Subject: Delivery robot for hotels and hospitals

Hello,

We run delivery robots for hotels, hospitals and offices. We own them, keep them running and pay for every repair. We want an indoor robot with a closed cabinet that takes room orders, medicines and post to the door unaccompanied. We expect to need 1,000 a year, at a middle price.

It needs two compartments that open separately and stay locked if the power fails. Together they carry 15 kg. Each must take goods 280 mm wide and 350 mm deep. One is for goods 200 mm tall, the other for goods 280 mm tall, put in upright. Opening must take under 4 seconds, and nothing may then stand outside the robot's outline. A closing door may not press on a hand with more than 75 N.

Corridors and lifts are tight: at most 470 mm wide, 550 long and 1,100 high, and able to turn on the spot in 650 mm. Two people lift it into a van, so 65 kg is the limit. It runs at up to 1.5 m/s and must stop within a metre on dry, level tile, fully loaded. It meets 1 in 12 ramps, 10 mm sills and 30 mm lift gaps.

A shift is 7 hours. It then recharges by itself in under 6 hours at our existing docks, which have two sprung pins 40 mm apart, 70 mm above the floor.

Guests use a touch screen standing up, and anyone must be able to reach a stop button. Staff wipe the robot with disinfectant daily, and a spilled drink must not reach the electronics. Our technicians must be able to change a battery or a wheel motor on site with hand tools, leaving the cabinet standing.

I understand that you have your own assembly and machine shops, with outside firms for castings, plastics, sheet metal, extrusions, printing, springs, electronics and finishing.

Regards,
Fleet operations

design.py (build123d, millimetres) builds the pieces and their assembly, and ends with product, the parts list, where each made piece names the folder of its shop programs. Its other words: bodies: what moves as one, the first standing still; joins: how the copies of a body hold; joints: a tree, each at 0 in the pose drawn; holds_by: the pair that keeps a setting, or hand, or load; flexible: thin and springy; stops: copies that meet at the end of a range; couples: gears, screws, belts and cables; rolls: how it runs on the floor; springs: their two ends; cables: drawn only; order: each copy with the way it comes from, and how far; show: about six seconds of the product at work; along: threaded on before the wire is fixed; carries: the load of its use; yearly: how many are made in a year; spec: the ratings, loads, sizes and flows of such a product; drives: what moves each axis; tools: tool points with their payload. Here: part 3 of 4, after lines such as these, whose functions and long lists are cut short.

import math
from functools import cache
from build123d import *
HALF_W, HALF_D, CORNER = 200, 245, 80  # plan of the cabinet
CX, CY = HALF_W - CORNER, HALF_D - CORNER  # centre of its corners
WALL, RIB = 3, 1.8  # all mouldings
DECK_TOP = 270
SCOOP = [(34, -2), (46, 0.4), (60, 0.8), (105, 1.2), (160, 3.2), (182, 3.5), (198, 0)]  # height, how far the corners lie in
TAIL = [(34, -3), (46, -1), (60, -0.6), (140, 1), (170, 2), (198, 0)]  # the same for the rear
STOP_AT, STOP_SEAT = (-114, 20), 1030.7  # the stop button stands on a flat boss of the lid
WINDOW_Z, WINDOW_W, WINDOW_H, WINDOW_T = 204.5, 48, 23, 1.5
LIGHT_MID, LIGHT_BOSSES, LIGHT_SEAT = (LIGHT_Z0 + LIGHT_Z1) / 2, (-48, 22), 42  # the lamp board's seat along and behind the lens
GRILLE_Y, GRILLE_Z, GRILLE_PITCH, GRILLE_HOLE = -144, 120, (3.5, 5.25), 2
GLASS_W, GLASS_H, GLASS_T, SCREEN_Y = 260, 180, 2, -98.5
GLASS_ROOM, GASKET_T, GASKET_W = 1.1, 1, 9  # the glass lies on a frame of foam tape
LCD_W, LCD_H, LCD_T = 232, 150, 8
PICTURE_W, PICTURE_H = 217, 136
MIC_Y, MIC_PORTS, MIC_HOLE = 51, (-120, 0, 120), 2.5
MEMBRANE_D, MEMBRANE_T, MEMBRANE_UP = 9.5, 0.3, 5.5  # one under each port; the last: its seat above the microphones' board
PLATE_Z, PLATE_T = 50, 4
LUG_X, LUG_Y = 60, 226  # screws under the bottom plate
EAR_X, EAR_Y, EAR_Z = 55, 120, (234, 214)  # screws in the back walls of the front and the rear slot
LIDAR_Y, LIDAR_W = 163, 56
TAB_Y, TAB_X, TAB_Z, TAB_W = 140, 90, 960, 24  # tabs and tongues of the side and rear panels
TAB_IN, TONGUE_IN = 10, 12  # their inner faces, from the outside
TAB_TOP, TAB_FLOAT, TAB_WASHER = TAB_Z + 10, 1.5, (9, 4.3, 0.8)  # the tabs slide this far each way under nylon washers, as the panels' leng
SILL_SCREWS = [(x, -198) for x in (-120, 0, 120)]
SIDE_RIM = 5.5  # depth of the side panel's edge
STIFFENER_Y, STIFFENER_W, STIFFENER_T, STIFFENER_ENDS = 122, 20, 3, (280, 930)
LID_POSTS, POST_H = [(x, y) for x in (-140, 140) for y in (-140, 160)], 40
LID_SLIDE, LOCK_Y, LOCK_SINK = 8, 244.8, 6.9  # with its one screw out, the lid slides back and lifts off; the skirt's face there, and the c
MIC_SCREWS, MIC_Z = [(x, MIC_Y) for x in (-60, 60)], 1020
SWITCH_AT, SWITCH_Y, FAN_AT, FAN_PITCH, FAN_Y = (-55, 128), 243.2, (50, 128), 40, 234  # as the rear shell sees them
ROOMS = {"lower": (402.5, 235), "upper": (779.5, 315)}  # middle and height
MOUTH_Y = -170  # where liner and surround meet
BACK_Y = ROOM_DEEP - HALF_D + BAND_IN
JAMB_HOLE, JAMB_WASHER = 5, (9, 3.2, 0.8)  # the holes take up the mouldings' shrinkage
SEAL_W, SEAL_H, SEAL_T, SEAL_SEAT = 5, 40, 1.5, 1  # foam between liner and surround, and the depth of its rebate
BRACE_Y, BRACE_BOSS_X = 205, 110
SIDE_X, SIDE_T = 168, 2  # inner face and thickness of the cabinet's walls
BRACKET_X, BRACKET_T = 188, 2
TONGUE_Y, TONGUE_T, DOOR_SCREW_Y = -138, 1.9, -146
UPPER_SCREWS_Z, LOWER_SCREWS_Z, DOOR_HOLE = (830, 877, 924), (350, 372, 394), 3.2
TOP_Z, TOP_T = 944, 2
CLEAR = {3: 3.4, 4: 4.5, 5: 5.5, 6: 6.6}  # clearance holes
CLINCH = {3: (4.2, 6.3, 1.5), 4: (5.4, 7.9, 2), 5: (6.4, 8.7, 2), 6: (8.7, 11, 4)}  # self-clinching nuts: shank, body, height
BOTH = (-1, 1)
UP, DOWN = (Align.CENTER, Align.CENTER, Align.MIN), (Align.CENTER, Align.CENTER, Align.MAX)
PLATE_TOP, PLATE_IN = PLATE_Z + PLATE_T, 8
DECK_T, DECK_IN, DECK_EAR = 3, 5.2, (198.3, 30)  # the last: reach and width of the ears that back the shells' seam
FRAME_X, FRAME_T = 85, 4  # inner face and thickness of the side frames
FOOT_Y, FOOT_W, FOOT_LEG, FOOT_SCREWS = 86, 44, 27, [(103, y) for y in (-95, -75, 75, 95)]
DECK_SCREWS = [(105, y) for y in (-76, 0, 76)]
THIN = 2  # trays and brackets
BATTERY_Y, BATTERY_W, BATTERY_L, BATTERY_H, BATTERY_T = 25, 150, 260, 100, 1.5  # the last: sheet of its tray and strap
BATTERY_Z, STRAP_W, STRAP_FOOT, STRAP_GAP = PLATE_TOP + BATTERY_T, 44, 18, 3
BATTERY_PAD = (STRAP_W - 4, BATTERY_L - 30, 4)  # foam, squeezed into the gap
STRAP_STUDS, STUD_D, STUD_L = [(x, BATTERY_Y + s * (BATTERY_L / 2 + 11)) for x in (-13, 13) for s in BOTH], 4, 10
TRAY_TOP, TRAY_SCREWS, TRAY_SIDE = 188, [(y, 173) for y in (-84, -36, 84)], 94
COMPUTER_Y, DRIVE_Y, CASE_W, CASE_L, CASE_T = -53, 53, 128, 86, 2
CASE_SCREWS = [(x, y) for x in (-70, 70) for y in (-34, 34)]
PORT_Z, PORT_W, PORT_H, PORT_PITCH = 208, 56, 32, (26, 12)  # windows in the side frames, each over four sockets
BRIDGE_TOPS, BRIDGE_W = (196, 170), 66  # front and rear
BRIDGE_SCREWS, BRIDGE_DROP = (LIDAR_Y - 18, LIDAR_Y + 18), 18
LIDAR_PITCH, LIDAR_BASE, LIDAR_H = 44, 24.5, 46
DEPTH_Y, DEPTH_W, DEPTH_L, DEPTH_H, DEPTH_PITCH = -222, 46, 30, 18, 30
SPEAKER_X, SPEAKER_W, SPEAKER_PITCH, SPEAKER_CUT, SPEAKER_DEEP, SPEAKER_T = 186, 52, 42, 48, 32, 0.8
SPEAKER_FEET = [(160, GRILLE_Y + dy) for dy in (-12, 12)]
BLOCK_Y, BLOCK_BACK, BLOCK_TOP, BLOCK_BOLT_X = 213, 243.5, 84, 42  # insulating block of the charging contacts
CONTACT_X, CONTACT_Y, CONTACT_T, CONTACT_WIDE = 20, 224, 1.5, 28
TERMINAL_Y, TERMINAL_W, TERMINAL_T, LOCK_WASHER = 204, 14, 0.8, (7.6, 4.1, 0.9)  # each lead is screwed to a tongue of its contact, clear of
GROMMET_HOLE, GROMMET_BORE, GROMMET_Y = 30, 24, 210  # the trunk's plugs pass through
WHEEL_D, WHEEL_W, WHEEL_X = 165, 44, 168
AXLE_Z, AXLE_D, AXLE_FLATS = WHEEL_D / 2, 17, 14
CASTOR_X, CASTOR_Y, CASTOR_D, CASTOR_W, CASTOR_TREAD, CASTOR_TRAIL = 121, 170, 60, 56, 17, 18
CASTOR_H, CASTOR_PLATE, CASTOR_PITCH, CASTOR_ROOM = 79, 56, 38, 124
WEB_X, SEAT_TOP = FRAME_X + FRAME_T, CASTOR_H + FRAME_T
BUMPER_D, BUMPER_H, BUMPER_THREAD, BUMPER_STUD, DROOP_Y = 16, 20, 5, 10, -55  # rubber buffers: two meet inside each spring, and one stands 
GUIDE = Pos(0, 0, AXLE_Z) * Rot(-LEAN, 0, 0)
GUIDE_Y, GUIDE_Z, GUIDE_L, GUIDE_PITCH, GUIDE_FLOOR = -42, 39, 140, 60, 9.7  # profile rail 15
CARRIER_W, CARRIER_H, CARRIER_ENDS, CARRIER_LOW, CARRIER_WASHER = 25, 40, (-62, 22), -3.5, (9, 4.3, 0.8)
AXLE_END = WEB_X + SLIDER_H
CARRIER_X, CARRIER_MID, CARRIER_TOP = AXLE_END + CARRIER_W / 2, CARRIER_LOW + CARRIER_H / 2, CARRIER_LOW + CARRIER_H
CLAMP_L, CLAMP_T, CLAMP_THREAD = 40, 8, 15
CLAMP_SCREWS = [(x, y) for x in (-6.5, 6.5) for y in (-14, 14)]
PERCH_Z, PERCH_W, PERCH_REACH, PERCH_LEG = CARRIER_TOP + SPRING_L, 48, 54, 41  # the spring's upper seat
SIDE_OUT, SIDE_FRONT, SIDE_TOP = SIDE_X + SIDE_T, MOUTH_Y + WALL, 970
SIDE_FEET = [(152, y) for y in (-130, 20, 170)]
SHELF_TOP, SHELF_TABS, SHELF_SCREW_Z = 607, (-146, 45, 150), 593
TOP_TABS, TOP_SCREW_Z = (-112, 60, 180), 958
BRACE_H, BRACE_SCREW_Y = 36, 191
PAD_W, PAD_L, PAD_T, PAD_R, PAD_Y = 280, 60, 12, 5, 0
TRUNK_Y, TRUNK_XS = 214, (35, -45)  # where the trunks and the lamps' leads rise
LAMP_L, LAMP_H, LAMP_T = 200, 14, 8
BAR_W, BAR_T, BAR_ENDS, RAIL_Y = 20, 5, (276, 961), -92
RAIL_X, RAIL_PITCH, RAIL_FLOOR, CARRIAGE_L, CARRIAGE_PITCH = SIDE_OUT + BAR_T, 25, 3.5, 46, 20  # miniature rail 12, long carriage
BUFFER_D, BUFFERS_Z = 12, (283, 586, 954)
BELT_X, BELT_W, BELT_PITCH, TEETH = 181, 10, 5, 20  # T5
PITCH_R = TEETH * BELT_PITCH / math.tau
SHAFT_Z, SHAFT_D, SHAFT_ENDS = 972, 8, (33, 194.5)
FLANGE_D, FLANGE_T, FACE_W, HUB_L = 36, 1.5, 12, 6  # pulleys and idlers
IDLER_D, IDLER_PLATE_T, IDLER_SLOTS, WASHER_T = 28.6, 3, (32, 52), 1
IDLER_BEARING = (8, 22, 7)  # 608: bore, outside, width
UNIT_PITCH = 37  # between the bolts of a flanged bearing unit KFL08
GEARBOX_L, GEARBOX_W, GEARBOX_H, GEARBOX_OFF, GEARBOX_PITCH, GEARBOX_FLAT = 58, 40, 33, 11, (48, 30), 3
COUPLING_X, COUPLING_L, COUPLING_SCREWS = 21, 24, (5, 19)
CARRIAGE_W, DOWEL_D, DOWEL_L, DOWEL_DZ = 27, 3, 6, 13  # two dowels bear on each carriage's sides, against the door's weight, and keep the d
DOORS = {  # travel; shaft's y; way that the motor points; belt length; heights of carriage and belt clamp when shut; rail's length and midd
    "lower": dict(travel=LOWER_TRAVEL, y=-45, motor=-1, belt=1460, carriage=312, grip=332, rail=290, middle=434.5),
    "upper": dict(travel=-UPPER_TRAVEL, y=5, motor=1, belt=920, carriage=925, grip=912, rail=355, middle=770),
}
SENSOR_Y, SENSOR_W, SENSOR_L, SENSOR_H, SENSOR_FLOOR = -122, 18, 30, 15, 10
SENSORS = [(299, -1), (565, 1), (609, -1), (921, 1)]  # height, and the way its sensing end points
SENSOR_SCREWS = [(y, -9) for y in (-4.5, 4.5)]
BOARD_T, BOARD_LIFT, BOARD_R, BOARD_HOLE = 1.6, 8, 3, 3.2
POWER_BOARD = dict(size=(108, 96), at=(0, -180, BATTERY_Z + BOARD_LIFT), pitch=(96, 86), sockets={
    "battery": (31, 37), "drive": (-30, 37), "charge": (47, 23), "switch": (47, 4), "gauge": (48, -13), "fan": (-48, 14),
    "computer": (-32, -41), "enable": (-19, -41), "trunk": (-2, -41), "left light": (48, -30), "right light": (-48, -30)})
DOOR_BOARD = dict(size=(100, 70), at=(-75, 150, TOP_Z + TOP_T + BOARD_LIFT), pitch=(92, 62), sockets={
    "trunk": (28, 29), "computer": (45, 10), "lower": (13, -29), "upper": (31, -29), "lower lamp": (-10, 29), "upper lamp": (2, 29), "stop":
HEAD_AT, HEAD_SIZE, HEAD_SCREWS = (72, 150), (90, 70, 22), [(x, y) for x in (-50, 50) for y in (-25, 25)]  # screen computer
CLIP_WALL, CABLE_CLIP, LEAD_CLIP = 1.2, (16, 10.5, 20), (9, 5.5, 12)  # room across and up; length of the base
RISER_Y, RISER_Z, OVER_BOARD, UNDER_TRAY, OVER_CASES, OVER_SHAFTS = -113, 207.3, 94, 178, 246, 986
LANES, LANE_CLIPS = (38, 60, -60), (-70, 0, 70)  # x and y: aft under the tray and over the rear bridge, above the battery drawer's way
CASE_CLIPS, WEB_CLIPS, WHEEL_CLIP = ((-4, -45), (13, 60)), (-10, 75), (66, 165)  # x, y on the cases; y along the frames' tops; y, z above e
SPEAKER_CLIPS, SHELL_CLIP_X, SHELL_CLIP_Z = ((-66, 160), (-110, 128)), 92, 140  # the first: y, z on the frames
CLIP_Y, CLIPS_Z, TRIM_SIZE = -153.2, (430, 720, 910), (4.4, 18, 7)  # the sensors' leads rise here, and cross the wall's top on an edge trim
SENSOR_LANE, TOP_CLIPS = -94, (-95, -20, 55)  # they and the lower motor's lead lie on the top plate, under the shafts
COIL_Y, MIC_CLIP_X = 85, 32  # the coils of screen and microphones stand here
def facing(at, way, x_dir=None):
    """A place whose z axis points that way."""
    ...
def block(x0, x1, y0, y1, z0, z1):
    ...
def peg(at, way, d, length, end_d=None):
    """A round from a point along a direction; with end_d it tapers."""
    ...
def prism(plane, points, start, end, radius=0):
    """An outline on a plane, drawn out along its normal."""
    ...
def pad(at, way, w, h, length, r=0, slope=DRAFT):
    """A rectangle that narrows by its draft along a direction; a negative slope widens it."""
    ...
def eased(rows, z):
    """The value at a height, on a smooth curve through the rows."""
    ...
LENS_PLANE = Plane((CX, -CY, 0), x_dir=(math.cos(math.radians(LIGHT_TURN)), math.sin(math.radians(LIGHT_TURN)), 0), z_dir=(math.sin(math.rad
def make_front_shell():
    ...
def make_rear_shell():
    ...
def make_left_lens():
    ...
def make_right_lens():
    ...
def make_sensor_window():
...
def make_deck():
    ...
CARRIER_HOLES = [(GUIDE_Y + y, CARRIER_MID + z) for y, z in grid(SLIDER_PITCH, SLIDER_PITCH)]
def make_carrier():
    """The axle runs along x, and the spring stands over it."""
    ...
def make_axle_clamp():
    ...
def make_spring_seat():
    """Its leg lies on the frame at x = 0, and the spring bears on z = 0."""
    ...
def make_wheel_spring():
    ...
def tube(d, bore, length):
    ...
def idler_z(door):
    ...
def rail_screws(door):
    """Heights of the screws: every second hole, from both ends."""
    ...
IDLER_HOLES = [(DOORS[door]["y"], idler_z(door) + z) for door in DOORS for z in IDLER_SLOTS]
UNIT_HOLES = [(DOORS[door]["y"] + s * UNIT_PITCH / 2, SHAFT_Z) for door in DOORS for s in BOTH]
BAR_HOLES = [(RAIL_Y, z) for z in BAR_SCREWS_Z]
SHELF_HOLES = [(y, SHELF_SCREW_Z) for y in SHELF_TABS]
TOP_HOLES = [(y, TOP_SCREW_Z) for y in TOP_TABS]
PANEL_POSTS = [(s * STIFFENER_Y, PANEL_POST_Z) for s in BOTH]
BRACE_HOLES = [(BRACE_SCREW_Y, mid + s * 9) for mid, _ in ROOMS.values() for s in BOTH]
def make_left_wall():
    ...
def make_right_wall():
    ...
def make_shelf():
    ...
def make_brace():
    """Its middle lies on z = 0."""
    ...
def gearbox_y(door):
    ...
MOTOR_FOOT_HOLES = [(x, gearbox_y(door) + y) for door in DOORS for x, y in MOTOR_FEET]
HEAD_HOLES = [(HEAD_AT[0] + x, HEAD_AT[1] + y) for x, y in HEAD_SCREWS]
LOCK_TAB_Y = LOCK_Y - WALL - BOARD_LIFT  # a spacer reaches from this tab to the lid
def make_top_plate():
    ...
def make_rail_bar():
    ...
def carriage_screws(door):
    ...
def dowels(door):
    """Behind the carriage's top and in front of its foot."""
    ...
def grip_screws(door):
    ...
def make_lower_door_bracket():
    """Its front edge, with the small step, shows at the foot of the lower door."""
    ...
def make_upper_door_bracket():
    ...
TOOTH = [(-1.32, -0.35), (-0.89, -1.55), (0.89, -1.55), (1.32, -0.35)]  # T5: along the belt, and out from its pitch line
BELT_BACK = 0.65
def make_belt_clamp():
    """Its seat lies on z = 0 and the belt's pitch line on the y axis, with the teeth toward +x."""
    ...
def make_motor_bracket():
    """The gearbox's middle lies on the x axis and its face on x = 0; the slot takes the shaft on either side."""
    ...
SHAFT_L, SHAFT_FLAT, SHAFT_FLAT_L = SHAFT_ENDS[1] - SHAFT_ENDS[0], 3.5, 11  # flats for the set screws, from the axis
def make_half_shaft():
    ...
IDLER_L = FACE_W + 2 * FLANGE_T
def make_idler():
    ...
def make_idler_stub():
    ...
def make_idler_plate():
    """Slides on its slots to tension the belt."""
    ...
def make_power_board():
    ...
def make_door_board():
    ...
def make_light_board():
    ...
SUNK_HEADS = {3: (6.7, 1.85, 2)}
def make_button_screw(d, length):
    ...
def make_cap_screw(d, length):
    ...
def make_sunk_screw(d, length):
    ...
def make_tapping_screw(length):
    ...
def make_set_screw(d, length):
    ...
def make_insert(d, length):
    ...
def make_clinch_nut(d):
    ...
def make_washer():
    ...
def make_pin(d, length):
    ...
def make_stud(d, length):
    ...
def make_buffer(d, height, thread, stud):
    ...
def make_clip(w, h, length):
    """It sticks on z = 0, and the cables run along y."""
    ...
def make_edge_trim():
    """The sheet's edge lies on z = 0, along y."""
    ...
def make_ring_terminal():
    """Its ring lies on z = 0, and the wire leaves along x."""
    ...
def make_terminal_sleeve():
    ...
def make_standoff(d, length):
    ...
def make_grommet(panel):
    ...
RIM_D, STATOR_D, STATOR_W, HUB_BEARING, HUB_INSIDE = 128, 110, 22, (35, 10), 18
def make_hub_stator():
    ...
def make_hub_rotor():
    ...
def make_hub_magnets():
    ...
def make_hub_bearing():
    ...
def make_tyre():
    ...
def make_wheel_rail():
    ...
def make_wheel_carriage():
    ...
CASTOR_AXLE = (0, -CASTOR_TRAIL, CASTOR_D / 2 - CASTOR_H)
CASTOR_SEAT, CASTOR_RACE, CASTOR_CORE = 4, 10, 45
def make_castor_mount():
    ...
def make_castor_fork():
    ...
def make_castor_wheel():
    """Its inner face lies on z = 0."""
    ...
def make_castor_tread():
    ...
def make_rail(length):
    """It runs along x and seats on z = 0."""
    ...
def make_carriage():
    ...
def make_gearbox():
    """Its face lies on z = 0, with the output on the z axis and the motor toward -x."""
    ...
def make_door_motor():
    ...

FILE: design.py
def make_gearbox_shaft():
    """Both ends have a flat toward +x."""
    half = GEARBOX_H / 2 + 15
    with BuildPart() as shaft:
        Cylinder(SHAFT_D / 2, 2 * half)
        chamfer(shaft.edges().filter_by(GeomType.CIRCLE), 0.4)
        add([block(GEARBOX_FLAT, 5, -5, 5, z, z + 12) for z in (-half, half - 12)], mode=Mode.SUBTRACT)
    return shaft.part


def make_coupling():
    with BuildPart() as coupling:
        Cylinder(18 / 2, COUPLING_L, align=UP)
        Cylinder(SHAFT_D / 2, COUPLING_L, align=UP, mode=Mode.SUBTRACT)
        chamfer(coupling.edges().filter_by(GeomType.CIRCLE), 0.4)
        add([peg((0, 0, z), (1, 0, 0), 4, 10) for z in COUPLING_SCREWS], mode=Mode.SUBTRACT)
    return coupling.part


UNIT_FLANGE, UNIT_SCREW_Z = 4.5, 11.5


def make_bearing_housing():
    """Flanged bearing unit KFL08, seated on z = 0."""
    with BuildPart() as housing:
        with BuildSketch():
            with BuildSketch(mode=Mode.PRIVATE) as rounds:
                Circle(27 / 2)
                with GridLocations(UNIT_PITCH, 0, 2, 1):
                    Circle(5.5)
            make_hull(rounds.sketch.edges())
            add(drill_at(mirrored([(UNIT_PITCH / 2, 0)]), 4.8), mode=Mode.SUBTRACT)
        extrude(amount=UNIT_FLANGE)
        Cylinder(26 / 2, 8.5, align=UP)
        Cylinder(14.1 / 2, 8.5, align=UP, mode=Mode.SUBTRACT)
        with Locations((0, 0, 4.5)):
            Cylinder(16.1 / 2, 3.1, mode=Mode.SUBTRACT)
    return housing.part


def make_bearing_ring():
    with BuildPart() as ring:
        add([peg((0, 0, 0.5), (0, 0, 1), 14, 13.5), peg((0, 0, 3), (0, 0, 1), 16, 3)])
        add([peg((0, 0, 0), (0, 0, 1), SHAFT_D, 15), peg((0, 0, UNIT_SCREW_Z), (1, 0, 0), 3, 8)], mode=Mode.SUBTRACT)
    return ring.part


def make_pulley():
    """The hub's end lies on z = 0, with a set screw toward +x."""
    tip = PITCH_R - 0.42
    with BuildSketch() as groove:
        Polygon((0.3, 1.7), (-1.95, 0.9), (-1.95, -0.9), (0.3, -1.7), align=None)
    with BuildPart() as pulley:
        Cylinder(23 / 2, HUB_L, align=UP)
        with Locations((0, 0, HUB_L), (0, 0, HUB_L + FLANGE_T + FACE_W)):
            Cylinder(FLANGE_D / 2, FLANGE_T, align=UP)
        with BuildSketch(Plane.XY.offset(HUB_L + FLANGE_T)):
            Circle(tip)
            with PolarLocations(tip, TEETH, 180 / TEETH):
                add(groove.sketch, mode=Mode.SUBTRACT)
        extrude(amount=FACE_W)
        add([peg((0, 0, 0), (0, 0, 1), SHAFT_D, 30), peg((0, 0, HUB_L / 2), (1, 0, 0), 4, 12)], mode=Mode.SUBTRACT)
    return pulley.part


def make_belt(length):
    """Round a pulley at the origin and an idler below it on the y axis."""
    turn = TEETH * BELT_PITCH / 2
    run = length / 2 - turn

    def point(s, out):
        side, s = (1, s) if s < length / 2 else (-1, s - length / 2)
        angle, r = max(s - run, 0) / PITCH_R, PITCH_R + out
        return side * r * math.cos(angle), side * (min(s, run) - run / 2 + r * math.sin(angle)) - run / 2

    with BuildPart() as belt:
        with BuildSketch():
            with Locations((0, -run / 2)):
                SlotCenterToCenter(run, 2 * (PITCH_R + BELT_BACK), rotation=90)
            Polygon(*[point((k + 0.5) * BELT_PITCH + along, out) for k in range(length // BELT_PITCH) for along, out in TOOTH], align=None, mode=Mode.SUBTRACT)
        extrude(amount=BELT_W / 2, both=True)
    return belt.part


def make_inner_ring():
    return tube(12.5, IDLER_BEARING[0], IDLER_BEARING[2])


def make_outer_ring():
    return tube(IDLER_BEARING[1], 12.6, IDLER_BEARING[2])


def make_door_sensor():
    """It seats on z = 0 and senses at its +y end."""
    with BuildPart() as sensor:
        with BuildSketch():
            RectangleRounded(SENSOR_W, SENSOR_L, 1.5)
        extrude(amount=SENSOR_H)
        with Locations(*[(*at, SENSOR_H) for at in SENSOR_SCREWS]):
            CounterBoreHole(3.2 / 2, 6.2 / 2, SENSOR_H - SENSOR_FLOOR, SENSOR_H)
        add(peg((0, 7, SENSOR_H), (0, 0, -1), 11, 0.2), mode=Mode.SUBTRACT)
    return sensor.part


# ================================================================ Bought: electrics
def socket(at, way, w=12, h=8):
    """A keyed socket with its plug, which ends at the point where the lead begins."""
    return pad(at, tuple(-Vector(way)), w, h, 5, 0, 0)


BATTERY_PLUGS = {"power": ((LANES[0] - 3, BATTERY_L / 2 + 4, 50), (0, 1, 0), 16, 9), "gauge": ((LANES[0] + 4, BATTERY_L / 2 + 4, 70), (0, 1, 0))}

def make_battery():
    with BuildPart() as battery:
        Box(BATTERY_W, BATTERY_L, BATTERY_H, align=UP)
        fillet(battery.edges(), 3)
        add([socket(*plug) for plug in BATTERY_PLUGS.values()])
    return battery.part


def port(side, column, row):
    """A socket in the side of a case, behind a window of the frame; each of the three is -1 or 1."""
    return (side * (CASE_W / 2 + 3), column * PORT_PITCH[0] / 2, PORT_Z - TRAY_TOP + row * PORT_PITCH[1] / 2), (side, 0, 0)


COMPUTER_H, DRIVE_H = 38, 32
COMPUTER_PLUGS = {"power": port(-1, -1, 1), "drive": port(-1, 1, -1), "rear lidar": port(-1, 1, 1), "front lidar": port(1, -1, 1), "screen": port(1, 1, 1), "depth": port(1, 1, -1), **{s: port(s, -1, -1) for s in BOTH}}
DRIVE_PLUGS = {"power": port(-1, -1, 1), "computer": port(-1, -1, -1), "enable": port(-1, 1, 1), **{s: port(s, 1, -1) for s in BOTH}}
HEAD_PLUGS = {"power": ((-30, 10, HEAD_SIZE[2] + 3), (0, 0, 1)), "base": ((-10, 25, HEAD_SIZE[2] + 3), (0, 0, 1)), "screen": ((3, -HEAD_SIZE[1] / 2 - 3, 11), (0, -1, 0)), "microphones": ((-22, -HEAD_SIZE[1] / 2 - 3, 11), (0, -1, 0))}


def finned_case(w, length, h, screws, d, plugs):
    """An aluminium case on a flange, with fins on the front of its top."""
    with BuildPart() as case:
        with BuildSketch():
            RectangleRounded(2 * screws[-1][0] + 2.5 * d, length, 3)
            add(drill_at(screws, CLEAR[d]), mode=Mode.SUBTRACT)
        extrude(amount=CASE_T)
        Box(w, length, h, align=UP)
        with Locations((0, -length / 2, h)):
            with GridLocations(8, 0, int(w / 8) - 1, 1):
                Box(4, 0.4 * length, 8, mode=Mode.SUBTRACT)
        add([socket(*plug) for plug in plugs.values()])
    return case.part


def make_navigation_computer():
    return finned_case(CASE_W, CASE_L, COMPUTER_H, CASE_SCREWS, 4, COMPUTER_PLUGS)


def make_servo_drive():
    return finned_case(CASE_W, CASE_L, DRIVE_H, CASE_SCREWS, 4, DRIVE_PLUGS)


def make_screen_computer():
    with BuildPart() as computer:
        add(finned_case(*HEAD_SIZE, HEAD_SCREWS, 3, HEAD_PLUGS))
        add([peg((x, 22, HEAD_SIZE[2]), (0, 0, 1), 8, 30, 6) for x in (12, 34)])  # aerials for Wi-Fi and 4G
    return computer.part


LIDAR_PLUG = (4, LIDAR_W / 2 + 2, 6)


def make_lidar_base():
    with BuildPart() as base:
        with BuildSketch():
            RectangleRounded(LIDAR_W, LIDAR_W, 6)
        extrude(amount=LIDAR_BASE)
        add([peg((*at, 0), (0, 0, 1), 3, 6) for at in grid(LIDAR_PITCH, LIDAR_PITCH)], mode=Mode.SUBTRACT)
        add(socket(LIDAR_PLUG, (0, 1, 0)))
    return base.part


def make_lidar_head():
    with BuildPart() as head:
        Cylinder(50 / 2, LIDAR_H - LIDAR_BASE, align=UP)
        fillet(head.edges().group_by(Axis.Z)[-1], 3)
    return head.part


def make_depth_sensor():
    with BuildPart() as sensor:
        Box(DEPTH_W, DEPTH_L, DEPTH_H, align=UP)
        fillet(sensor.edges().filter_by(Axis.Y), 4)
        add([peg((x, -DEPTH_L / 2, WINDOW_Z - BRIDGE_TOPS[0]), (0, 1, 0), 9, 2, 7) for x in (-13, 0, 13)], mode=Mode.SUBTRACT)
        add([peg((s * DEPTH_PITCH / 2, 0, 0), (0, 0, 1), 3, 6) for s in BOTH], mode=Mode.SUBTRACT)
    return sensor.part


def make_speaker_frame():
    """The flange's back lies on z = 0."""
    mouth = SPEAKER_CUT / 2 - 0.6
    with BuildPart() as frame:
        with BuildSketch():
            RectangleRounded(SPEAKER_W, SPEAKER_W, 5)
            add(drill_at(grid(SPEAKER_PITCH, SPEAKER_PITCH), CLEAR[3]), mode=Mode.SUBTRACT)
        extrude(amount=SPEAKER_T)
        add([peg((0, 0, 0), (0, 0, -1), 2 * mouth, 18, 44), peg((0, 0, -18), (0, 0, -1), 40, SPEAKER_DEEP - 18)])
        add(peg((0, 0, SPEAKER_T), (0, 0, -1), 2 * mouth - 1.6, 18, 42.4), mode=Mode.SUBTRACT)
    return frame.part


def make_speaker_cone():
    r = SPEAKER_CUT / 2
    with BuildPart() as cone:
        with BuildSketch(Plane.XZ):
            face = [(r + 1, SPEAKER_T), (r - 2, SPEAKER_T), (r - 4, 2.2), (r - 6, SPEAKER_T), (8, -12), (0, -9)]
            Polygon(*face, *[(x, z + 0.5) for x, z in face[::-1]], align=None)
        revolve(axis=Axis.Z)
    return cone.part


FAN_W, FAN_T, FAN_HUB, FAN_GUARD_T = 50, 10, 25, 2.5


def make_fan_frame():
    with BuildPart() as frame:
        with BuildSketch():
            RectangleRounded(FAN_W, FAN_W, 4)
            add(drill_at(grid(FAN_PITCH, FAN_PITCH), CLEAR[3]) + drill_at([(0, 0)], FAN_W - 2.8), mode=Mode.SUBTRACT)
        extrude(amount=FAN_T)
        Cylinder(FAN_HUB / 2, 2, align=UP)
        Cylinder(1.5, FAN_T - 2, align=UP)
        with PolarLocations(FAN_W / 2 - 7, 3, 90):
            Box(12.5, 3.8, 2, align=UP)
    return frame.part


def make_fan_rotor():
    with BuildPart() as rotor:
        add(peg((0, 0, 2.1), (0, 0, 1), FAN_HUB, FAN_T - 2.6))
        with PolarLocations(FAN_HUB / 2 + 4.5, 7):
            with Locations((0, 0, 6)):
                Box(11, 10, 0.8, rotation=(35, 0, 0))
        Cylinder(1.55, FAN_T - 1.9, align=UP, mode=Mode.SUBTRACT)
    return rotor.part


def make_fan_guard():
    with BuildPart() as guard:
        with BuildSketch():
            RectangleRounded(FAN_W, FAN_W, 4)
            for r in (23.5, 18, 12.5):
                Circle(r, mode=Mode.SUBTRACT)
                Circle(r - 4)
            Rectangle(FAN_W - 1, 1.5)
            Rectangle(1.5, FAN_W - 1)
            add(drill_at(grid(FAN_PITCH, FAN_PITCH), CLEAR[3]), mode=Mode.SUBTRACT)
        extrude(amount=FAN_GUARD_T)
    return guard.part


STOP_D, STOP_HEAD, STOP_RISE, STOP_TRAVEL, STOP_DEEP = 22, 30, 39, 5, 47  # 22 mm stop button; its collar seats on z = 0


def make_stop_body():
    with BuildPart() as body:
        Cylinder(29.5 / 2, 11, align=UP)
        fillet(body.edges().group_by(Axis.Z)[-1], 1.2)
        Cylinder(STOP_D / 2, 13, align=DOWN)
        add(peg((0, 0, 11), (0, 0, -1), 18.2, STOP_TRAVEL + 4), mode=Mode.SUBTRACT)
    return body.part


def make_stop_head():
    with BuildPart() as head:
        add(peg((0, 0, STOP_RISE), (0, 0, -1), STOP_HEAD, 19))
        fillet(head.edges().filter_by(GeomType.CIRCLE), 2.5)
        add(peg((0, 0, 7), (0, 0, 1), 18, 20))
    return head.part


def make_stop_nut():
    with BuildPart() as nut:
        with BuildSketch(Plane.XY.offset(-WALL)):
            Circle(29 / 2)
            with PolarLocations(29 / 2, 12):
                Circle(1.4, mode=Mode.SUBTRACT)
            Circle(STOP_D / 2, mode=Mode.SUBTRACT)
        extrude(amount=-6)
    return nut.part


def make_stop_contacts():
    with BuildPart() as contacts:
        add([block(-14.75, 14.75, -14.75, 14.75, -19, -13), *[block(x - 4.85, x + 4.85, -19, 19, -STOP_DEEP, -19) for x in (-5, 5)]])
        add([peg((*at, -STOP_DEEP), (0, 0, 1), 6.5, 1.5) for at in grid(10, 28)], mode=Mode.SUBTRACT)
    return contacts.part


def make_switch_housing():
    """Rocker switch for a cut-out of 28.5 x 22; its rim seats on z = 0."""
    with BuildPart() as housing:
        Box(31, 25, 2.2, align=UP)
        Box(28.2, 21.7, 17, align=DOWN)
        add([prism(Plane.XZ, [(s * 14.05, -1.2), (s * 14.8, -3.4), (s * 14.05, -11)], -5, 5) for s in BOTH])  # snap wedges
        add(block(-13.1, 13.1, -10.15, 10.15, -5.6, 3), mode=Mode.SUBTRACT)
        add(holes([(0, 0, 1.1)], (0, 1, 0), 1.3, 21.2), mode=Mode.SUBTRACT)
        add([block(x - 0.4, x + 0.4, y - 3.15, y + 3.15, -26, -17) for x in (0, 10) for y in (-5.5, 5.5)])
    return housing.part


def make_switch_rocker():
    with BuildPart() as rocker:
        add(prism(Plane.XZ, [(0, 2.5), (12.4, 2.5), (12.4, -1), (-11.6, -2.6), (-12.4, 4.6)], -10, 10))
        add(holes([(0, 0, 1.1)], (0, 1, 0), 1.2, 21.1))
    return rocker.part


def make_screen_glass():
    """Its face lies on z = 0."""
    with BuildPart() as glass:
        with BuildSketch():
            RectangleRounded(GLASS_W, GLASS_H, 2)
        extrude(amount=-GLASS_T)
        Box(PICTURE_W, PICTURE_H, 0.3, align=DOWN, mode=Mode.SUBTRACT)
    return glass.part


SCREEN_PLUG = ((HEAD_AT[0] + HEAD_PLUGS["screen"][0][0], 65, -GLASS_T - LCD_T - 4), (0, 1, 0))
MIC_PLUG = ((MIC_CLIP_X - 14, 0, -BOARD_T - 4), (1, 0, 0))


def make_screen_panel():
    with BuildPart() as panel:
        with Locations((0, 0, -GLASS_T)):
            Box(LCD_W, LCD_H, LCD_T, align=DOWN)
        add(socket(*SCREEN_PLUG))
    return panel.part


def make_microphone_array():
    """Six microphones, two under each port; its face lies on z = 0."""
    with BuildPart() as array:
        Box(2 * MIC_PORTS[-1] + 20, 14, BOARD_T, align=DOWN)
        with Locations(*[(x + dx, 0) for x in MIC_PORTS for dx in (-3, 3)]):
            Cylinder(2, 3, align=UP)
        add(socket(*MIC_PLUG))
        add(holes([(x, 0, 0) for x, _ in MIC_SCREWS], (0, 0, 1), 3.2), mode=Mode.SUBTRACT)
    return array.part


def make_port_membrane():
    with BuildPart() as membrane:
        Cylinder(MEMBRANE_D / 2, MEMBRANE_T, align=UP)
    return membrane.part


def make_lamp():
    with BuildPart() as lamp:
        Box(LAMP_L, LAMP_H, LAMP_T, align=UP)
        fillet(lamp.edges().group_by(Axis.Z)[-1], 3)
    return lamp.part


# ================================================================ Where the copies stand
def ups(points, z, way=1):
    """Places on a level face; way -1 looks down."""
    return [facing((x, y, z), (0, 0, way)) for x, y in points]


def sides(x, points, way=1, x_dir=None):
    """Places (y, z) on both sides of the robot; way -1 looks inward."""
    return [facing((s * x, y, z), (s * way, 0, 0), x_dir) for s in BOTH for y, z in points]


def within(places, *locations):
    return [place * at for place in places for at in locations]


def set_screws(places, z, tip, length):
    """On the +x side of a hub, with the point so far from its axis."""
    return within(places, facing((tip + length, 0, z), (1, 0, 0)))


def on_side(side):
    return lambda at: side * at.X > 0


def near(x=None, y=None, z=None, reach=1):
    return lambda at: all(want is None or abs(have - want) < reach for have, want in zip(at, (x, y, z)))


def on_lens(side, along, depth, way):
    at, out = LENS_PLANE.from_local_coords((along, LIGHT_MID, depth)), LENS_PLANE.z_dir * way
    return facing((side * at.X, at.Y, at.Z), (side * out.X, out.Y, 0), (side * LENS_PLANE.x_dir.X, LENS_PLANE.x_dir.Y, 0))


def in_shell(x, z, side):
    """A place on the inside of the front (-1) or the rear shell's end wall."""
    rows = SCOOP if side < 0 else TAIL
    return facing((x, side * (HALF_D - WALL - eased(rows, z)), z), (0, -side, eased(rows, z - 0.5) - eased(rows, z + 0.5)))


TURNS, VERTICAL = [Rot(0, 0, 180), Rot(0, 0, 0)], (0, 0, 1)
CASTORS, CARRIERS = grid(2 * CASTOR_X, 2 * CASTOR_Y), within([GUIDE], *ups(mirrored([(CARRIER_X, 0)]), 0))
PANELS = [Pos(s * HALF_W, 0, 0) * Rot(0, 0, 90 * s) for s in BOTH]
HUBS = within([GUIDE], *sides(WHEEL_X, [(0, 0)]))
TERMINALS = [Pos(s * CONTACT_X, TERMINAL_Y, BLOCK_TOP + CONTACT_T) * turn for s, turn in zip(BOTH, TURNS)]
BRIDGES = [Pos(0, s * LIDAR_Y, top) * turn for s, top, turn in zip(BOTH, BRIDGE_TOPS, TURNS[::-1])]
SPEAKERS = sides(SPEAKER_X, [(GRILLE_Y, GRILLE_Z)])
CASTOR_WHEELS = within(ups(CASTORS, CASTOR_H), *sides(CASTOR_W / 2 - CASTOR_TREAD, [CASTOR_AXLE[1:]]))
SHAFTS, IDLERS = [(d["y"], SHAFT_Z) for d in DOORS.values()], [(DOORS[door]["y"], idler_z(door)) for door in DOORS]
GEARBOXES = [facing((GEARBOX_H / 2, d["y"], SHAFT_Z), (1, 0, 0), (0, -d["motor"], 0)) for d in DOORS.values()]
COUPLINGS, PULLEYS, RINGS = sides(COUPLING_X, SHAFTS, 1, VERTICAL), sides(SHAFT_ENDS[1], SHAFTS, -1, VERTICAL), sides(SIDE_X, SHAFTS, -1, VERTICAL)
UPRIGHT = [facing((s * (SIDE_OUT + IDLER_PLATE_T / 2) - IDLER_PLATE_T / 2, y, z), (1, 0, 0)) for s in BOTH for y, z in IDLERS]
BRACKETS = [facing((s * (BRACKET_X + BRACKET_T / 2) - BRACKET_T / 2, 0, 0), (1, 0, 0)) for s in BOTH]
BRACKET_OUT, BEARING_X, TOP_FACE = BRACKET_X + BRACKET_T, BELT_X - IDLER_BEARING[2] / 2, TOP_Z + TOP_T
STOP = Pos(*STOP_AT, STOP_SEAT)
SWITCH, FAN = facing((-SWITCH_AT[0], SWITCH_Y, SWITCH_AT[1]), (0, 1, 0)), facing((-FAN_AT[0], FAN_Y, FAN_AT[1]), (0, -1, 0))
COMPUTER, DRIVE, HEAD, BATTERY = Pos(0, COMPUTER_Y, TRAY_TOP), Pos(0, DRIVE_Y, TRAY_TOP), Pos(*HEAD_AT, TOP_FACE), Pos(0, BATTERY_Y, BATTERY_Z)
MICROPHONES, FRAMES = Pos(0, MIC_Y, MIC_Z), list(zip(("Right frame-1", "Left frame-1"), BOTH))

CLIPS = {  # what each clip sticks on
    "Cable clip": {
        "Electronics tray-1": ups([(x, y) for x in LANES for y in LANE_CLIPS], TRAY_TOP - THIN, -1) + [facing((s * EAR_X, THIN - EAR_Y, RISER_Z), (0, 1, 0), VERTICAL) for s in BOTH],
        "Sensor bridge-1": ups([(LANES[0], -LIDAR_Y)], BRIDGE_TOPS[0]), "Sensor bridge-2": ups([(x, LIDAR_Y) for x in LANES], BRIDGE_TOPS[1]),
        "Navigation computer-1": ups(CASE_CLIPS[:1], TRAY_TOP + COMPUTER_H), "Servo drive-1": ups(CASE_CLIPS[1:], TRAY_TOP + DRIVE_H),
        **{frame: [facing((s * WEB_X, *WHEEL_CLIP), (s, 0, 0)), *[facing((s * WEB_X, y, OVER_CASES), (s, 0, 0), VERTICAL) for y in WEB_CLIPS[:1 + (s > 0)]]] for frame, s in FRAMES},
        **{f"Brace-{k + 1}": [facing((x, BRACE_Y + THIN, mid), (0, 1, 0)) for x in TRUNK_XS[:k + 1]] for k, (mid, _) in enumerate(ROOMS.values())},
        "Right wall-1": [facing((-SIDE_OUT, CLIP_Y, z), (-1, 0, 0)) for z in CLIPS_Z], "Top plate-1": ups([(SENSOR_LANE, y) for y in TOP_CLIPS], TOP_FACE)},
    "Lead clip": {
        **{frame: [facing((s * WEB_X, *at), (s, 0, 0), across) for at, across in zip(SPEAKER_CLIPS, (None, VERTICAL))] for frame, s in FRAMES},
        "Front shell-1": [in_shell(s * SHELL_CLIP_X, SHELL_CLIP_Z, -1) * Rot(0, 0, 90) for s in BOTH], "Rear shell-1": [in_shell(s * SHELL_CLIP_X, SHELL_CLIP_Z, 1) for s in BOTH],
        "Top plate-1": ups([(DOOR_BOARD["at"][0] + DOOR_BOARD["sockets"]["lower"][0], y) for y in TOP_CLIPS], TOP_FACE),
        "Microphone array-1": within([MICROPHONES], facing((SCREEN_PLUG[0][0], 0, -BOARD_T), (0, 0, -1)), facing((MIC_CLIP_X, 0, -BOARD_T), (0, 0, -1), (0, 1, 0)))},
}

PLACES = {
    "Castor mount": ups(CASTORS, CASTOR_H), "Castor fork": ups(CASTORS, CASTOR_H), "Castor wheel": CASTOR_WHEELS, "Castor tread": CASTOR_WHEELS,
    "Charging contact": ups(mirrored([(CONTACT_X, CONTACT_Y)]), BLOCK_TOP), "Ring terminal": TERMINALS, "Terminal sleeve": TERMINALS, "Terminal washer": within(TERMINALS, Pos(0, 0, TERMINAL_T)),
    "Board standoff": ups(board_screws(POWER_BOARD), BATTERY_Z) + ups(board_screws(DOOR_BOARD), TOP_FACE),
    "Sensor bridge": BRIDGES, "Lidar base": BRIDGES, "Lidar head": within(BRIDGES, Pos(0, 0, LIDAR_BASE)),
    "Strap stud": ups(STRAP_STUDS, PLATE_TOP), "Strap nut": ups(STRAP_STUDS, BATTERY_Z + BATTERY_T),
    **{name: within([GUIDE], *sides(WEB_X, [(GUIDE_Y, z)], 1, VERTICAL)) for name, z in (("Wheel rail", GUIDE_Z), ("Wheel carriage", CARRIER_MID))},
    "Carrier": CARRIERS, "Carrier washer": within([GUIDE], *sides(AXLE_END + CARRIER_W, CARRIER_HOLES)), "Axle clamp": within(CARRIERS, Pos(0, 0, -AXLE_FLATS / 2 - CLAMP_T)),
    "Wheel spring": within(CARRIERS, Pos(0, 0, CARRIER_TOP)), "Spring seat": [GUIDE * Pos(s * WEB_X, 0, PERCH_Z) * turn for s, turn in zip(BOTH, TURNS)],
    "Carrier buffer": within(CARRIERS, Pos(0, 0, CARRIER_TOP)), "Bump stop": within(CARRIERS, *ups([(0, 0)], PERCH_Z, -1)), "Droop stop": ups(mirrored([(CARRIER_X, DROOP_Y)]), PLATE_TOP),
    "Hub stator": HUBS, "Hub rotor": HUBS, "Hub magnets": HUBS, "Tyre": HUBS, "Hub bearing": within(HUBS, Pos(0, 0, -HUB_INSIDE), Pos(0, 0, HUB_INSIDE - HUB_BEARING[1])),
    "Speaker bracket": [Pos(s * SPEAKER_X, GRILLE_Y, GRILLE_Z) * turn for s, turn in zip(BOTH, TURNS)], "Speaker frame": SPEAKERS, "Speaker cone": SPEAKERS,
    "Frame grommet": ups([(TRUNK_XS[0], GROMMET_Y)], DECK_TOP), "Top grommet": ups([(x, GROMMET_Y) for x in TRUNK_XS], TOP_FACE),
    "Liner seal": [on_floor(name) * Pos(0, 0, SEAL_SEAT - SEAL_T) for name in ROOMS], "Jamb washer": [facing((x, MOUTH_Y - WALL, z), (0, -1, 0)) for name in ROOMS for x, z in jamb_screws(name)],
    "Door dowel": sides(BRACKET_OUT, [at for door in DOORS for at in dowels(door)], -1),
    "Brace": [Pos(0, 0, mid) for mid, _ in ROOMS.values()], "Liner pad": [Pos(0, PAD_Y, z) for z in (DECK_TOP, SHELF_TOP)],
    "Lamp": [facing((0, BACK_Y, lamp_z(name)), (0, -1, 0)) for name in ROOMS],
    "Rail bar": [Pos(s * (SIDE_OUT + BAR_T / 2), RAIL_Y, 0) for s in BOTH], "Door buffer": sides(RAIL_X, [(RAIL_Y, z) for z in BUFFERS_Z]),
    **{f"{door.title()} rail": sides(RAIL_X, [(RAIL_Y, d["middle"])], 1, VERTICAL) for door, d in DOORS.items()},
    **{f"{door.title()} carriage": sides(RAIL_X, [(RAIL_Y, d["carriage"])], 1, VERTICAL) for door, d in DOORS.items()},
    **{f"{door.title()} belt": [facing((s * BELT_X, d["y"], SHAFT_Z), (1, 0, 0)) for s in BOTH] for door, d in DOORS.items()},
    "Lower door bracket": BRACKETS, "Upper door bracket": BRACKETS, "Belt clamp": sides(BRACKET_X, [(d["y"] - PITCH_R, d["grip"]) for d in DOORS.values()], -1),
    "Motor bracket": [Pos(GEARBOX_H / 2, gearbox_y(door), SHAFT_Z) for door in DOORS], "Gearbox": GEARBOXES, "Door motor": GEARBOXES,
    "Gearbox shaft": [facing((0, *at), (1, 0, 0), VERTICAL) for at in SHAFTS], "Coupling": COUPLINGS, "Half shaft": sides(SHAFT_ENDS[0], SHAFTS, 1, VERTICAL),
    "Bearing housing": sides(SIDE_X, SHAFTS, -1), "Bearing ring": RINGS, "Pulley": PULLEYS,
    "Idler plate": UPRIGHT, "Idler stub": sides(SIDE_OUT + IDLER_PLATE_T, IDLERS), "Idler": sides(BELT_X - IDLER_L / 2, IDLERS),
    "Idler inner ring": sides(BEARING_X, IDLERS), "Idler outer ring": sides(BEARING_X, IDLERS), "Idler washer": sides(BEARING_X + IDLER_BEARING[2], IDLERS),
    "Door sensor": [facing((-SIDE_OUT, SENSOR_Y, z), (-1, 0, 0), (0, -way, 0)) for z, way in SENSORS],
    "Door insert": sides(BRACKET_X, [(DOOR_SCREW_Y, z) for z in LOWER_SCREWS_Z]), "Lid insert": ups(LID_POSTS, TOP_FACE + POST_H, -1), "Lid post": ups(LID_POSTS, TOP_FACE + POST_H, -1),
    "Lid spacer": [facing((0, LOCK_TAB_Y, TAB_Z), (0, 1, 0))], "Port membrane": ups([(x, MIC_Y) for x in MIC_PORTS], MIC_Z + MEMBRANE_UP - MEMBRANE_T),
    **{name: [place for places in holders.values() for place in places] for name, holders in CLIPS.items()},
    "Panel washer": sides(HALF_W - TAB_IN + WALL, [(s * TAB_Y, TAB_Z) for s in BOTH]) + [facing((s * TAB_X, HALF_D - TAB_IN + WALL, TAB_Z), (0, 1, 0)) for s in BOTH],
    "Panel standoff": sides(SIDE_OUT, [(s * TAB_Y, TAB_Z) for s in BOTH]), "Panel post": sides(SIDE_OUT, PANEL_POSTS),
    "Side panel": PANELS, "Panel stiffener": within(PANELS, *[facing((s * STIFFENER_Y, SIDE_RIM + STIFFENER_T, 0), (0, -1, 0)) for s in BOTH]),
    "Light board": [on_lens(s, sum(LIGHT_BOSSES) / 2, LIGHT_SEAT - BOARD_T, 1) for s in BOTH],
}

SCREWS = {  # standard, diameter, length, places; machine screws without a lock nut have a locking patch on the thread
    "Frame screw": ("ISO7380", 6, 14, ups(mirrored(FOOT_SCREWS), PLATE_Z, -1)),
    "Castor screw": ("ISO7380", 6, 16, within(ups(CASTORS, SEAT_TOP), *ups(CASTOR_HOLES, 0))),
    "Block bolt": ("ISO4762", 4, 35, ups(BLOCK_BOLTS, BLOCK_TOP)),
    "Contact screw": ("ISO7380", 4, 12, ups(mirrored([(CONTACT_X, CONTACT_Y)]), BLOCK_TOP + CONTACT_T)),
    "Terminal screw": ("ISO7380", 4, 6, within(PLACES["Terminal washer"], Pos(0, 0, LOCK_WASHER[2]))),
    "Board screw": ("ISO7380", 3, 6, within(PLACES["Board standoff"], Pos(0, 0, BOARD_LIFT + BOARD_T))),
    "Tray screw": ("ISO7380", 4, 10, sides(WEB_X, TRAY_SCREWS)),
    "Case screw": ("ISO7380", 4, 6, within([COMPUTER, DRIVE], *ups(CASE_SCREWS, CASE_T))),
    "Bridge screw": ("ISO7380", 4, 10, sides(WEB_X, BRIDGE_HOLES)),
    "Lidar screw": ("ISO7380", 3, 6, within(BRIDGES, *ups(grid(LIDAR_PITCH, LIDAR_PITCH), -THIN, -1)) + ups(mirrored([(DEPTH_PITCH / 2, DEPTH_Y)]), BRIDGE_TOPS[0] - THIN, -1)),
    "Guide screw": ("ISO4762", 4, 16, sides(WEB_X + GUIDE_FLOOR, GUIDE_HOLES)),
    "Carrier screw": ("ISO7380", 4, 30, within(PLACES["Carrier washer"], Pos(0, 0, CARRIER_WASHER[2]))),
    "Seat screw": ("ISO7380", 5, 12, sides(WEB_X + FRAME_T, PERCH_HOLES)),
    "Axle screw": ("ISO7380", 5, 25, within(PLACES["Axle clamp"], *ups(CLAMP_SCREWS, 0, -1))),
    "Speaker foot screw": ("ISO7380", 4, 10, ups(mirrored(SPEAKER_FEET), SEAT_TOP + THIN)),
    "Speaker screw": ("ISO7380", 3, 5, within(SPEAKERS, *ups(grid(SPEAKER_PITCH, SPEAKER_PITCH), SPEAKER_T))),
    "Deck screw": ("ISO7380", 5, 10, ups(mirrored(DECK_SCREWS), DECK_TOP)),
    "Wall screw": ("ISO7380", 5, 8, ups(mirrored(SIDE_FEET), DECK_TOP + SIDE_T)),
    "Cabinet screw": ("ISO7380", 4, 6, sides(SIDE_OUT, SHELF_HOLES + BRACE_HOLES + TOP_HOLES)),
    "Bar screw": ("ISO7380", 4, 6, sides(SIDE_X, BAR_HOLES, -1)),
    "Rail screw": ("ISO4762", 3, 8, sides(RAIL_X + RAIL_FLOOR, [(RAIL_Y, z) for door in DOORS for z in rail_screws(door)])),
    "Sensor screw": ("ISO4762", 3, 14, within(PLACES["Door sensor"], *ups(SENSOR_SCREWS, SENSOR_FLOOR))),
    "Tension screw": ("ISO7380", 4, 8, sides(SIDE_OUT + IDLER_PLATE_T, IDLER_HOLES)),
    "Idler screw": ("ISO7380", 5, 18, within(PLACES["Idler washer"], Pos(0, 0, WASHER_T))),
    "Bearing screw": ("ISO7380", 4, 12, sides(SIDE_OUT, UNIT_HOLES)),
    "Gearbox screw": ("ISO7380", 4, 6, within(GEARBOXES, *ups([(x - GEARBOX_OFF, y) for x, y in grid(*GEARBOX_PITCH)], THIN))),
    "Motor foot screw": ("ISO7380", 4, 6, ups(MOTOR_FOOT_HOLES, TOP_FACE + THIN)),
    "Coupling set screw": ("ISO4026", 4, 5, set_screws(COUPLINGS, COUPLING_SCREWS[0], GEARBOX_FLAT, 5) + set_screws(COUPLINGS, COUPLING_SCREWS[1], SHAFT_FLAT, 5)),
    "Pulley set screw": ("ISO4026", 4, 6, set_screws(PULLEYS, HUB_L / 2, SHAFT_FLAT, 6)),
    "Ring set screw": ("ISO4026", 3, 3, set_screws(RINGS, UNIT_SCREW_Z, SHAFT_D / 2, 3)),
    "Carriage screw": ("ISO7380", 3, 5, sides(BRACKET_OUT, [at for door in DOORS for at in carriage_screws(door)])),
    "Belt clamp screw": ("TAPPING", 2.9, 9.5, sides(BRACKET_OUT, [at for door in DOORS for at in grip_screws(door)])),
    "Head screw": ("ISO7380", 3, 6, ups(HEAD_HOLES, TOP_FACE + CASE_T)),
    "Liner screw": ("TAPPING", 2.9, 9.5, [facing((s * BRACE_BOSS_X, BRACE_Y + THIN, mid), (0, 1, 0)) for mid, _ in ROOMS.values() for s in BOTH]),
    "Sill screw": ("ISO7380", 4, 12, ups(SILL_SCREWS, SILL_FLOOR)),
    "Jamb screw": ("ISO7380", 3, 12, within(PLACES["Jamb washer"], Pos(0, 0, JAMB_WASHER[2]))),
    "Lower door screw": ("ISO7380", 3, 5, sides(BRACKET_OUT, [(DOOR_SCREW_Y, z) for z in LOWER_SCREWS_Z])),
    "Upper door screw": ("ISO7380", 3, 6, sides(BRACKET_OUT + TONGUE_T, [(DOOR_SCREW_Y, z) for z in UPPER_SCREWS_Z])),
    "Light screw": ("TAPPING", 2.9, 9.5, [on_lens(s, along, LIGHT_SEAT - BOARD_T, -1) for s in BOTH for along in LIGHT_BOSSES]),
    "Fan screw": ("TAPPING", 2.9, 19, within([FAN], *ups(grid(FAN_PITCH, FAN_PITCH), FAN_T + FAN_GUARD_T))),
    "Shell screw": ("ISO7380", 4, 8, [facing((x, s * (EAR_Y + WALL), z), (0, s, 0)) for s, z in zip(BOTH, EAR_Z) for x in (-EAR_X, EAR_X)] + ups(grid(2 * LUG_X, 2 * LUG_Y), PLATE_Z - WALL, -1)),
    "Panel screw": ("ISO7380", 4, 8, within(PLACES["Panel washer"], Pos(0, 0, TAB_WASHER[2]))),  # only nipped up
    "Microphone screw": ("TAPPING", 2.9, 8, ups(MIC_SCREWS, MIC_Z - BOARD_T, -1)),
    "Lid screw": ("ISO10642", 3, 8, [facing((0, LOCK_Y - (LOCK_SINK - SUNK_HEADS[3][0]) / 2, TAB_Z), (0, 1, 0))]),
}
PLACES.update({name: screw[3] for name, screw in SCREWS.items()})


def nuts(d, name, grip, where=lambda at: True):
    """Nuts on the far side of what these screws or studs clamp."""
    return [(d, place * Pos(0, 0, -grip) * Rot(180, 0, 0)) for place in PLACES[name] if where(place.position)]

SHEET_NUTS = {  # the clinch nuts of each sheet
    **{frame: nuts(6, "Frame screw", PLATE_T + FRAME_T, on_side(s)) + nuts(5, "Deck screw", DECK_T + FRAME_T, on_side(s)) + nuts(4, "Speaker foot screw", THIN + FRAME_T, on_side(s))
       + nuts(4, "Guide screw", GUIDE_FLOOR + FRAME_T, on_side(s)) + nuts(5, "Seat screw", 2 * FRAME_T, on_side(s)) for frame, s in FRAMES},
    **{f"Charging contact-{k + 1}": [nut] for k, nut in enumerate(nuts(4, "Ring terminal", CONTACT_T))},
    "Electronics tray-1": nuts(4, "Tray screw", FRAME_T + THIN) + nuts(4, "Case screw", CASE_T + THIN) + nuts(4, "Shell screw", WALL + THIN, lambda at: at.Z > TRAY_TOP),
    **{f"Sensor bridge-{k + 1}": nuts(4, "Bridge screw", FRAME_T + THIN, near(z=top - BRIDGE_DROP)) for k, top in enumerate(BRIDGE_TOPS)},
    **{f"Speaker bracket-{k + 1}": nuts(3, "Speaker screw", SPEAKER_T + THIN, on_side(s)) for k, s in enumerate(BOTH)},
    "Deck-1": nuts(5, "Wall screw", SIDE_T + DECK_T) + nuts(4, "Sill screw", SILL_FLOOR - DECK_TOP + DECK_T),
    **{f"{name} wall-1": nuts(4, "Tension screw", IDLER_PLATE_T + SIDE_T, on_side(s)) + nuts(4, "Panel standoff", SIDE_T, on_side(s)) + nuts(3, "Jamb washer", 2 * WALL + SIDE_T, on_side(s))
       + nuts(4, "Panel post", SIDE_T, on_side(s)) + nuts(3, "Sensor screw", SENSOR_FLOOR + SIDE_T, on_side(s)) for name, s in zip(("Right", "Left"), BOTH)},
    "Shelf-1": nuts(4, "Cabinet screw", SIDE_T + THIN, near(z=SHELF_SCREW_Z)),
    **{f"Brace-{k + 1}": nuts(4, "Cabinet screw", SIDE_T + THIN, near(z=mid, reach=BRACE_H)) for k, (mid, _) in enumerate(ROOMS.values())},
    "Top plate-1": nuts(4, "Cabinet screw", SIDE_T + TOP_T, near(z=TOP_SCREW_Z)) + nuts(4, "Panel washer", WALL + TOP_T, lambda at: at.Y > CY) + nuts(4, "Motor foot screw", THIN + TOP_T)
    + nuts(3, "Head screw", CASE_T + TOP_T) + nuts(3, "Board standoff", TOP_T, near(z=TOP_FACE)) + nuts(3, "Lid spacer", TOP_T),
    **{f"Idler plate-{k + 1}": [nut] for k, nut in enumerate(nuts(5, "Idler stub", IDLER_PLATE_T))},
    **{f"Upper door bracket-{k + 1}": nuts(3, "Upper door screw", TONGUE_T + BRACKET_T, on_side(s)) for k, s in enumerate(BOTH)},
}
PLACES.update({f"Clinch nut M{d}": [place for fitted in SHEET_NUTS.values() for size, place in fitted if size == d] for d in CLINCH})
PLACES.update({"Castor nut": [place for _, place in nuts(6, "Castor screw", FRAME_T + CASTOR_SEAT)],
               "Bearing nut": [place for _, place in nuts(4, "Bearing screw", SIDE_T + UNIT_FLANGE)]})


def placed(name, piece):
    return [place * piece for place in PLACES[name]]


def screws(name):
    standard, d, length, _ = SCREWS[name]
    return placed(name, make_tapping_screw(length) if standard == "TAPPING" else {"ISO7380": make_button_screw, "ISO4762": make_cap_screw, "ISO10642": make_sunk_screw, "ISO4026": make_set_screw}[standard](d, length))


if __name__ == "__main__":
    assembly = Compound(children=[
        make_bottom_plate(),  # Bottom plate-1
        make_left_frame(),  # Left frame-1
        make_right_frame(),  # Right frame-1
        *placed("Castor mount", make_castor_mount()),  # Castor mount
        *placed("Castor fork", make_castor_fork()),  # Castor fork
        *placed("Castor wheel", make_castor_wheel()),  # Castor wheel
        *placed("Castor tread", make_castor_tread()),  # Castor tread
        make_battery_tray(),  # Battery tray-1
        *placed("Strap stud", make_stud(STUD_D, STUD_L)),  # Strap stud
        BATTERY * make_battery(),  # Battery-1
        Pos(0, BATTERY_Y, STRAP_TOP - BATTERY_T - BATTERY_PAD[2]) * make_battery_pad(),  # Battery pad-1
        make_battery_strap(),  # Battery strap-1
        make_splash_guard(),  # Splash guard-1
        *placed("Board standoff", make_standoff(3, BOARD_LIFT)),  # Board standoff
        Pos(*POWER_BOARD["at"]) * make_power_board(),  # Power board-1
        make_contact_block(),  # Contact block-1
        *placed("Charging contact", make_charging_contact()),  # Charging contact
        *placed("Ring terminal", make_ring_terminal()),  # Ring terminal
        *placed("Terminal sleeve", make_terminal_sleeve()),  # Terminal sleeve
        *placed("Terminal washer", tube(*LOCK_WASHER)),  # Terminal washer
        make_electronics_tray(),  # Electronics tray-1
        COMPUTER * make_navigation_computer(),  # Navigation computer-1
        DRIVE * make_servo_drive(),  # Servo drive-1
        *placed("Sensor bridge", make_sensor_bridge()),  # Sensor bridge
        *placed("Lidar base", make_lidar_base()),  # Lidar base
        *placed("Lidar head", make_lidar_head()),  # Lidar head
        Pos(0, DEPTH_Y, BRIDGE_TOPS[0]) * make_depth_sensor(),  # Depth sensor-1
        *placed("Wheel rail", make_wheel_rail()),  # Wheel rail
        *placed("Wheel carriage", make_wheel_carriage()),  # Wheel carriage
        *placed("Carrier", make_carrier()),  # Carrier
        *placed("Carrier washer", tube(*CARRIER_WASHER)),  # Carrier washer
        *placed("Wheel spring", make_wheel_spring()),  # Wheel spring
        *placed("Spring seat", make_spring_seat()),  # Spring seat
        *placed("Carrier buffer", make_buffer(BUMPER_D, BUMPER_H, BUMPER_THREAD, BUMPER_STUD)),  # Carrier buffer
        *placed("Bump stop", make_buffer(BUMPER_D, BUMPER_H, BUMPER_THREAD, BUMPER_STUD)),  # Bump stop
        *placed("Droop stop", make_buffer(BUMPER_D, BUMPER_H, BUMPER_THREAD, BUMPER_STUD)),  # Droop stop
        *placed("Hub stator", make_hub_stator()),  # Hub stator
        *placed("Hub rotor", make_hub_rotor()),  # Hub rotor
        *placed("Hub magnets", make_hub_magnets()),  # Hub magnets
        *placed("Hub bearing", make_hub_bearing()),  # Hub bearing
        *placed("Tyre", make_tyre()),  # Tyre
        *placed("Axle clamp", make_axle_clamp()),  # Axle clamp
        *placed("Speaker bracket", make_speaker_bracket()),  # Speaker bracket
        *placed("Speaker frame", make_speaker_frame()),  # Speaker frame
        *placed("Speaker cone", make_speaker_cone()),  # Speaker cone
        make_deck(),  # Deck-1
        *placed("Frame grommet", make_grommet(DECK_T)),  # Frame grommet
        make_left_wall(),  # Left wall-1
        make_right_wall(),  # Right wall-1
        make_shelf(),  # Shelf-1
        *placed("Brace", make_brace()),  # Brace
        make_top_plate(),  # Top plate-1
        *placed("Top grommet", make_grommet(TOP_T)),  # Top grommet
        *placed("Rail bar", make_rail_bar()),  # Rail bar
        *placed("Lower rail", make_rail(DOORS["lower"]["rail"])),  # Lower rail
        *placed("Upper rail", make_rail(DOORS["upper"]["rail"])),  # Upper rail
        *placed("Lower carriage", make_carriage()),  # Lower carriage
        *placed("Upper carriage", make_carriage()),  # Upper carriage
        *placed("Door buffer", make_buffer(BUFFER_D, 10, 4, BAR_T - 0.5)),  # Door buffer
        *placed("Door sensor", make_door_sensor()),  # Door sensor
        *placed("Idler plate", make_idler_plate()),  # Idler plate
        *placed("Idler stub", make_idler_stub()),  # Idler stub
        *placed("Idler", make_idler()),  # Idler
        *placed("Idler inner ring", make_inner_ring()),  # Idler inner ring
        *placed("Idler outer ring", make_outer_ring()),  # Idler outer ring
        *placed("Idler washer", make_washer()),  # Idler washer
        *placed("Bearing housing", make_bearing_housing()),  # Bearing housing
        *placed("Bearing ring", make_bearing_ring()),  # Bearing ring
        *placed("Motor bracket", make_motor_bracket()),  # Motor bracket
        *placed("Gearbox", make_gearbox()),  # Gearbox
        *placed("Door motor", make_door_motor()),  # Door motor
        *placed("Gearbox shaft", make_gearbox_shaft()),  # Gearbox shaft
        *placed("Coupling", make_coupling()),  # Coupling
        *placed("Half shaft", make_half_shaft()),  # Half shaft
        *placed("Pulley", make_pulley()),  # Pulley
        *placed("Lower belt", make_belt(DOORS["lower"]["belt"])),  # Lower belt
        *placed("Upper belt", make_belt(DOORS["upper"]["belt"])),  # Upper belt
        *placed("Belt clamp", make_belt_clamp()),  # Belt clamp
        *placed("Lower door bracket", make_lower_door_bracket()),  # Lower door bracket
        *placed("Upper door bracket", make_upper_door_bracket()),  # Upper door bracket
        *placed("Door dowel", make_pin(DOWEL_D, DOWEL_L)),  # Door dowel
        Pos(*DOOR_BOARD["at"]) * make_door_board(),  # Door board-1
        HEAD * make_screen_computer(),  # Screen computer-1
        *placed("Liner pad", make_liner_pad()),  # Liner pad
        make_lower_liner(),  # Lower liner-1
        make_upper_liner(),  # Upper liner-1
        *placed("Liner seal", make_liner_seal()),  # Liner seal
        *placed("Lamp", make_lamp()),  # Lamp
        make_sill(),  # Sill-1
        make_surround(),  # Surround-1
        *placed("Jamb washer", tube(*JAMB_WASHER)),  # Jamb washer
        make_lower_door(),  # Lower door-1
        *placed("Door insert", make_insert(3, WALL)),  # Door insert
        make_upper_door(),  # Upper door-1
        make_front_shell(),  # Front shell-1
        make_left_lens(),  # Left lens-1
        make_right_lens(),  # Right lens-1
        *placed("Light board", make_light_board()),  # Light board
        facing((0, WINDOW_T - HALF_D, WINDOW_Z), (0, -1, 0)) * make_sensor_window(),  # Sensor window-1
        STOP * make_stop_body(),  # Stop button body-1
        STOP * make_stop_head(),  # Stop button head-1
        STOP * make_stop_nut(),  # Stop button nut-1
        STOP * make_stop_contacts(),  # Stop button contacts-1
        Rot(0, 0, 180) * make_rear_shell(),  # Rear shell-1
        SWITCH * make_switch_housing(),  # Main switch-1
        SWITCH * make_switch_rocker(),  # Main switch rocker-1
        FAN * make_fan_frame(),  # Fan frame-1
        FAN * make_fan_rotor(),  # Fan rotor-1
        FAN * Pos(0, 0, FAN_T) * make_fan_guard(),  # Fan guard-1
        *placed("Panel standoff", make_standoff(4, HALF_W - TAB_IN - SIDE_OUT)),  # Panel standoff
        Rot(0, 0, 180) * make_rear_panel(),  # Rear panel-1
        *placed("Panel post", make_panel_post()),  # Panel post
        *placed("Side panel", make_side_panel()),  # Side panel
        *placed("Panel stiffener", make_panel_stiffener()),  # Panel stiffener
        *placed("Panel washer", tube(*TAB_WASHER)),  # Panel washer
        make_lid(),  # Lid-1
        *placed("Lid insert", make_insert(4, 6)),  # Lid insert
        *placed("Lid post", make_lid_post()),  # Lid post
        *placed("Lid spacer", make_standoff(3, BOARD_LIFT)),  # Lid spacer
        SCREEN * Pos(0, 0, -GLASS_T - GASKET_T) * make_screen_gasket(),  # Screen gasket-1
        SCREEN * make_screen_glass(),  # Screen glass-1
        SCREEN * make_screen_panel(),  # Screen panel-1
        MICROPHONES * make_microphone_array(),  # Microphone array-1
        *placed("Port membrane", make_port_membrane()),  # Port membrane
        *placed("Cable clip", make_clip(*CABLE_CLIP)),  # Cable clip
        *placed("Lead clip", make_clip(*LEAD_CLIP)),  # Lead clip
        Pos(-SIDE_X - SIDE_T / 2, CLIP_Y, SIDE_TOP) * make_edge_trim(),  # Edge trim-1
        *placed("Clinch nut M3", make_clinch_nut(3)),  # Clinch nut M3
        *placed("Clinch nut M4", make_clinch_nut(4)),  # Clinch nut M4
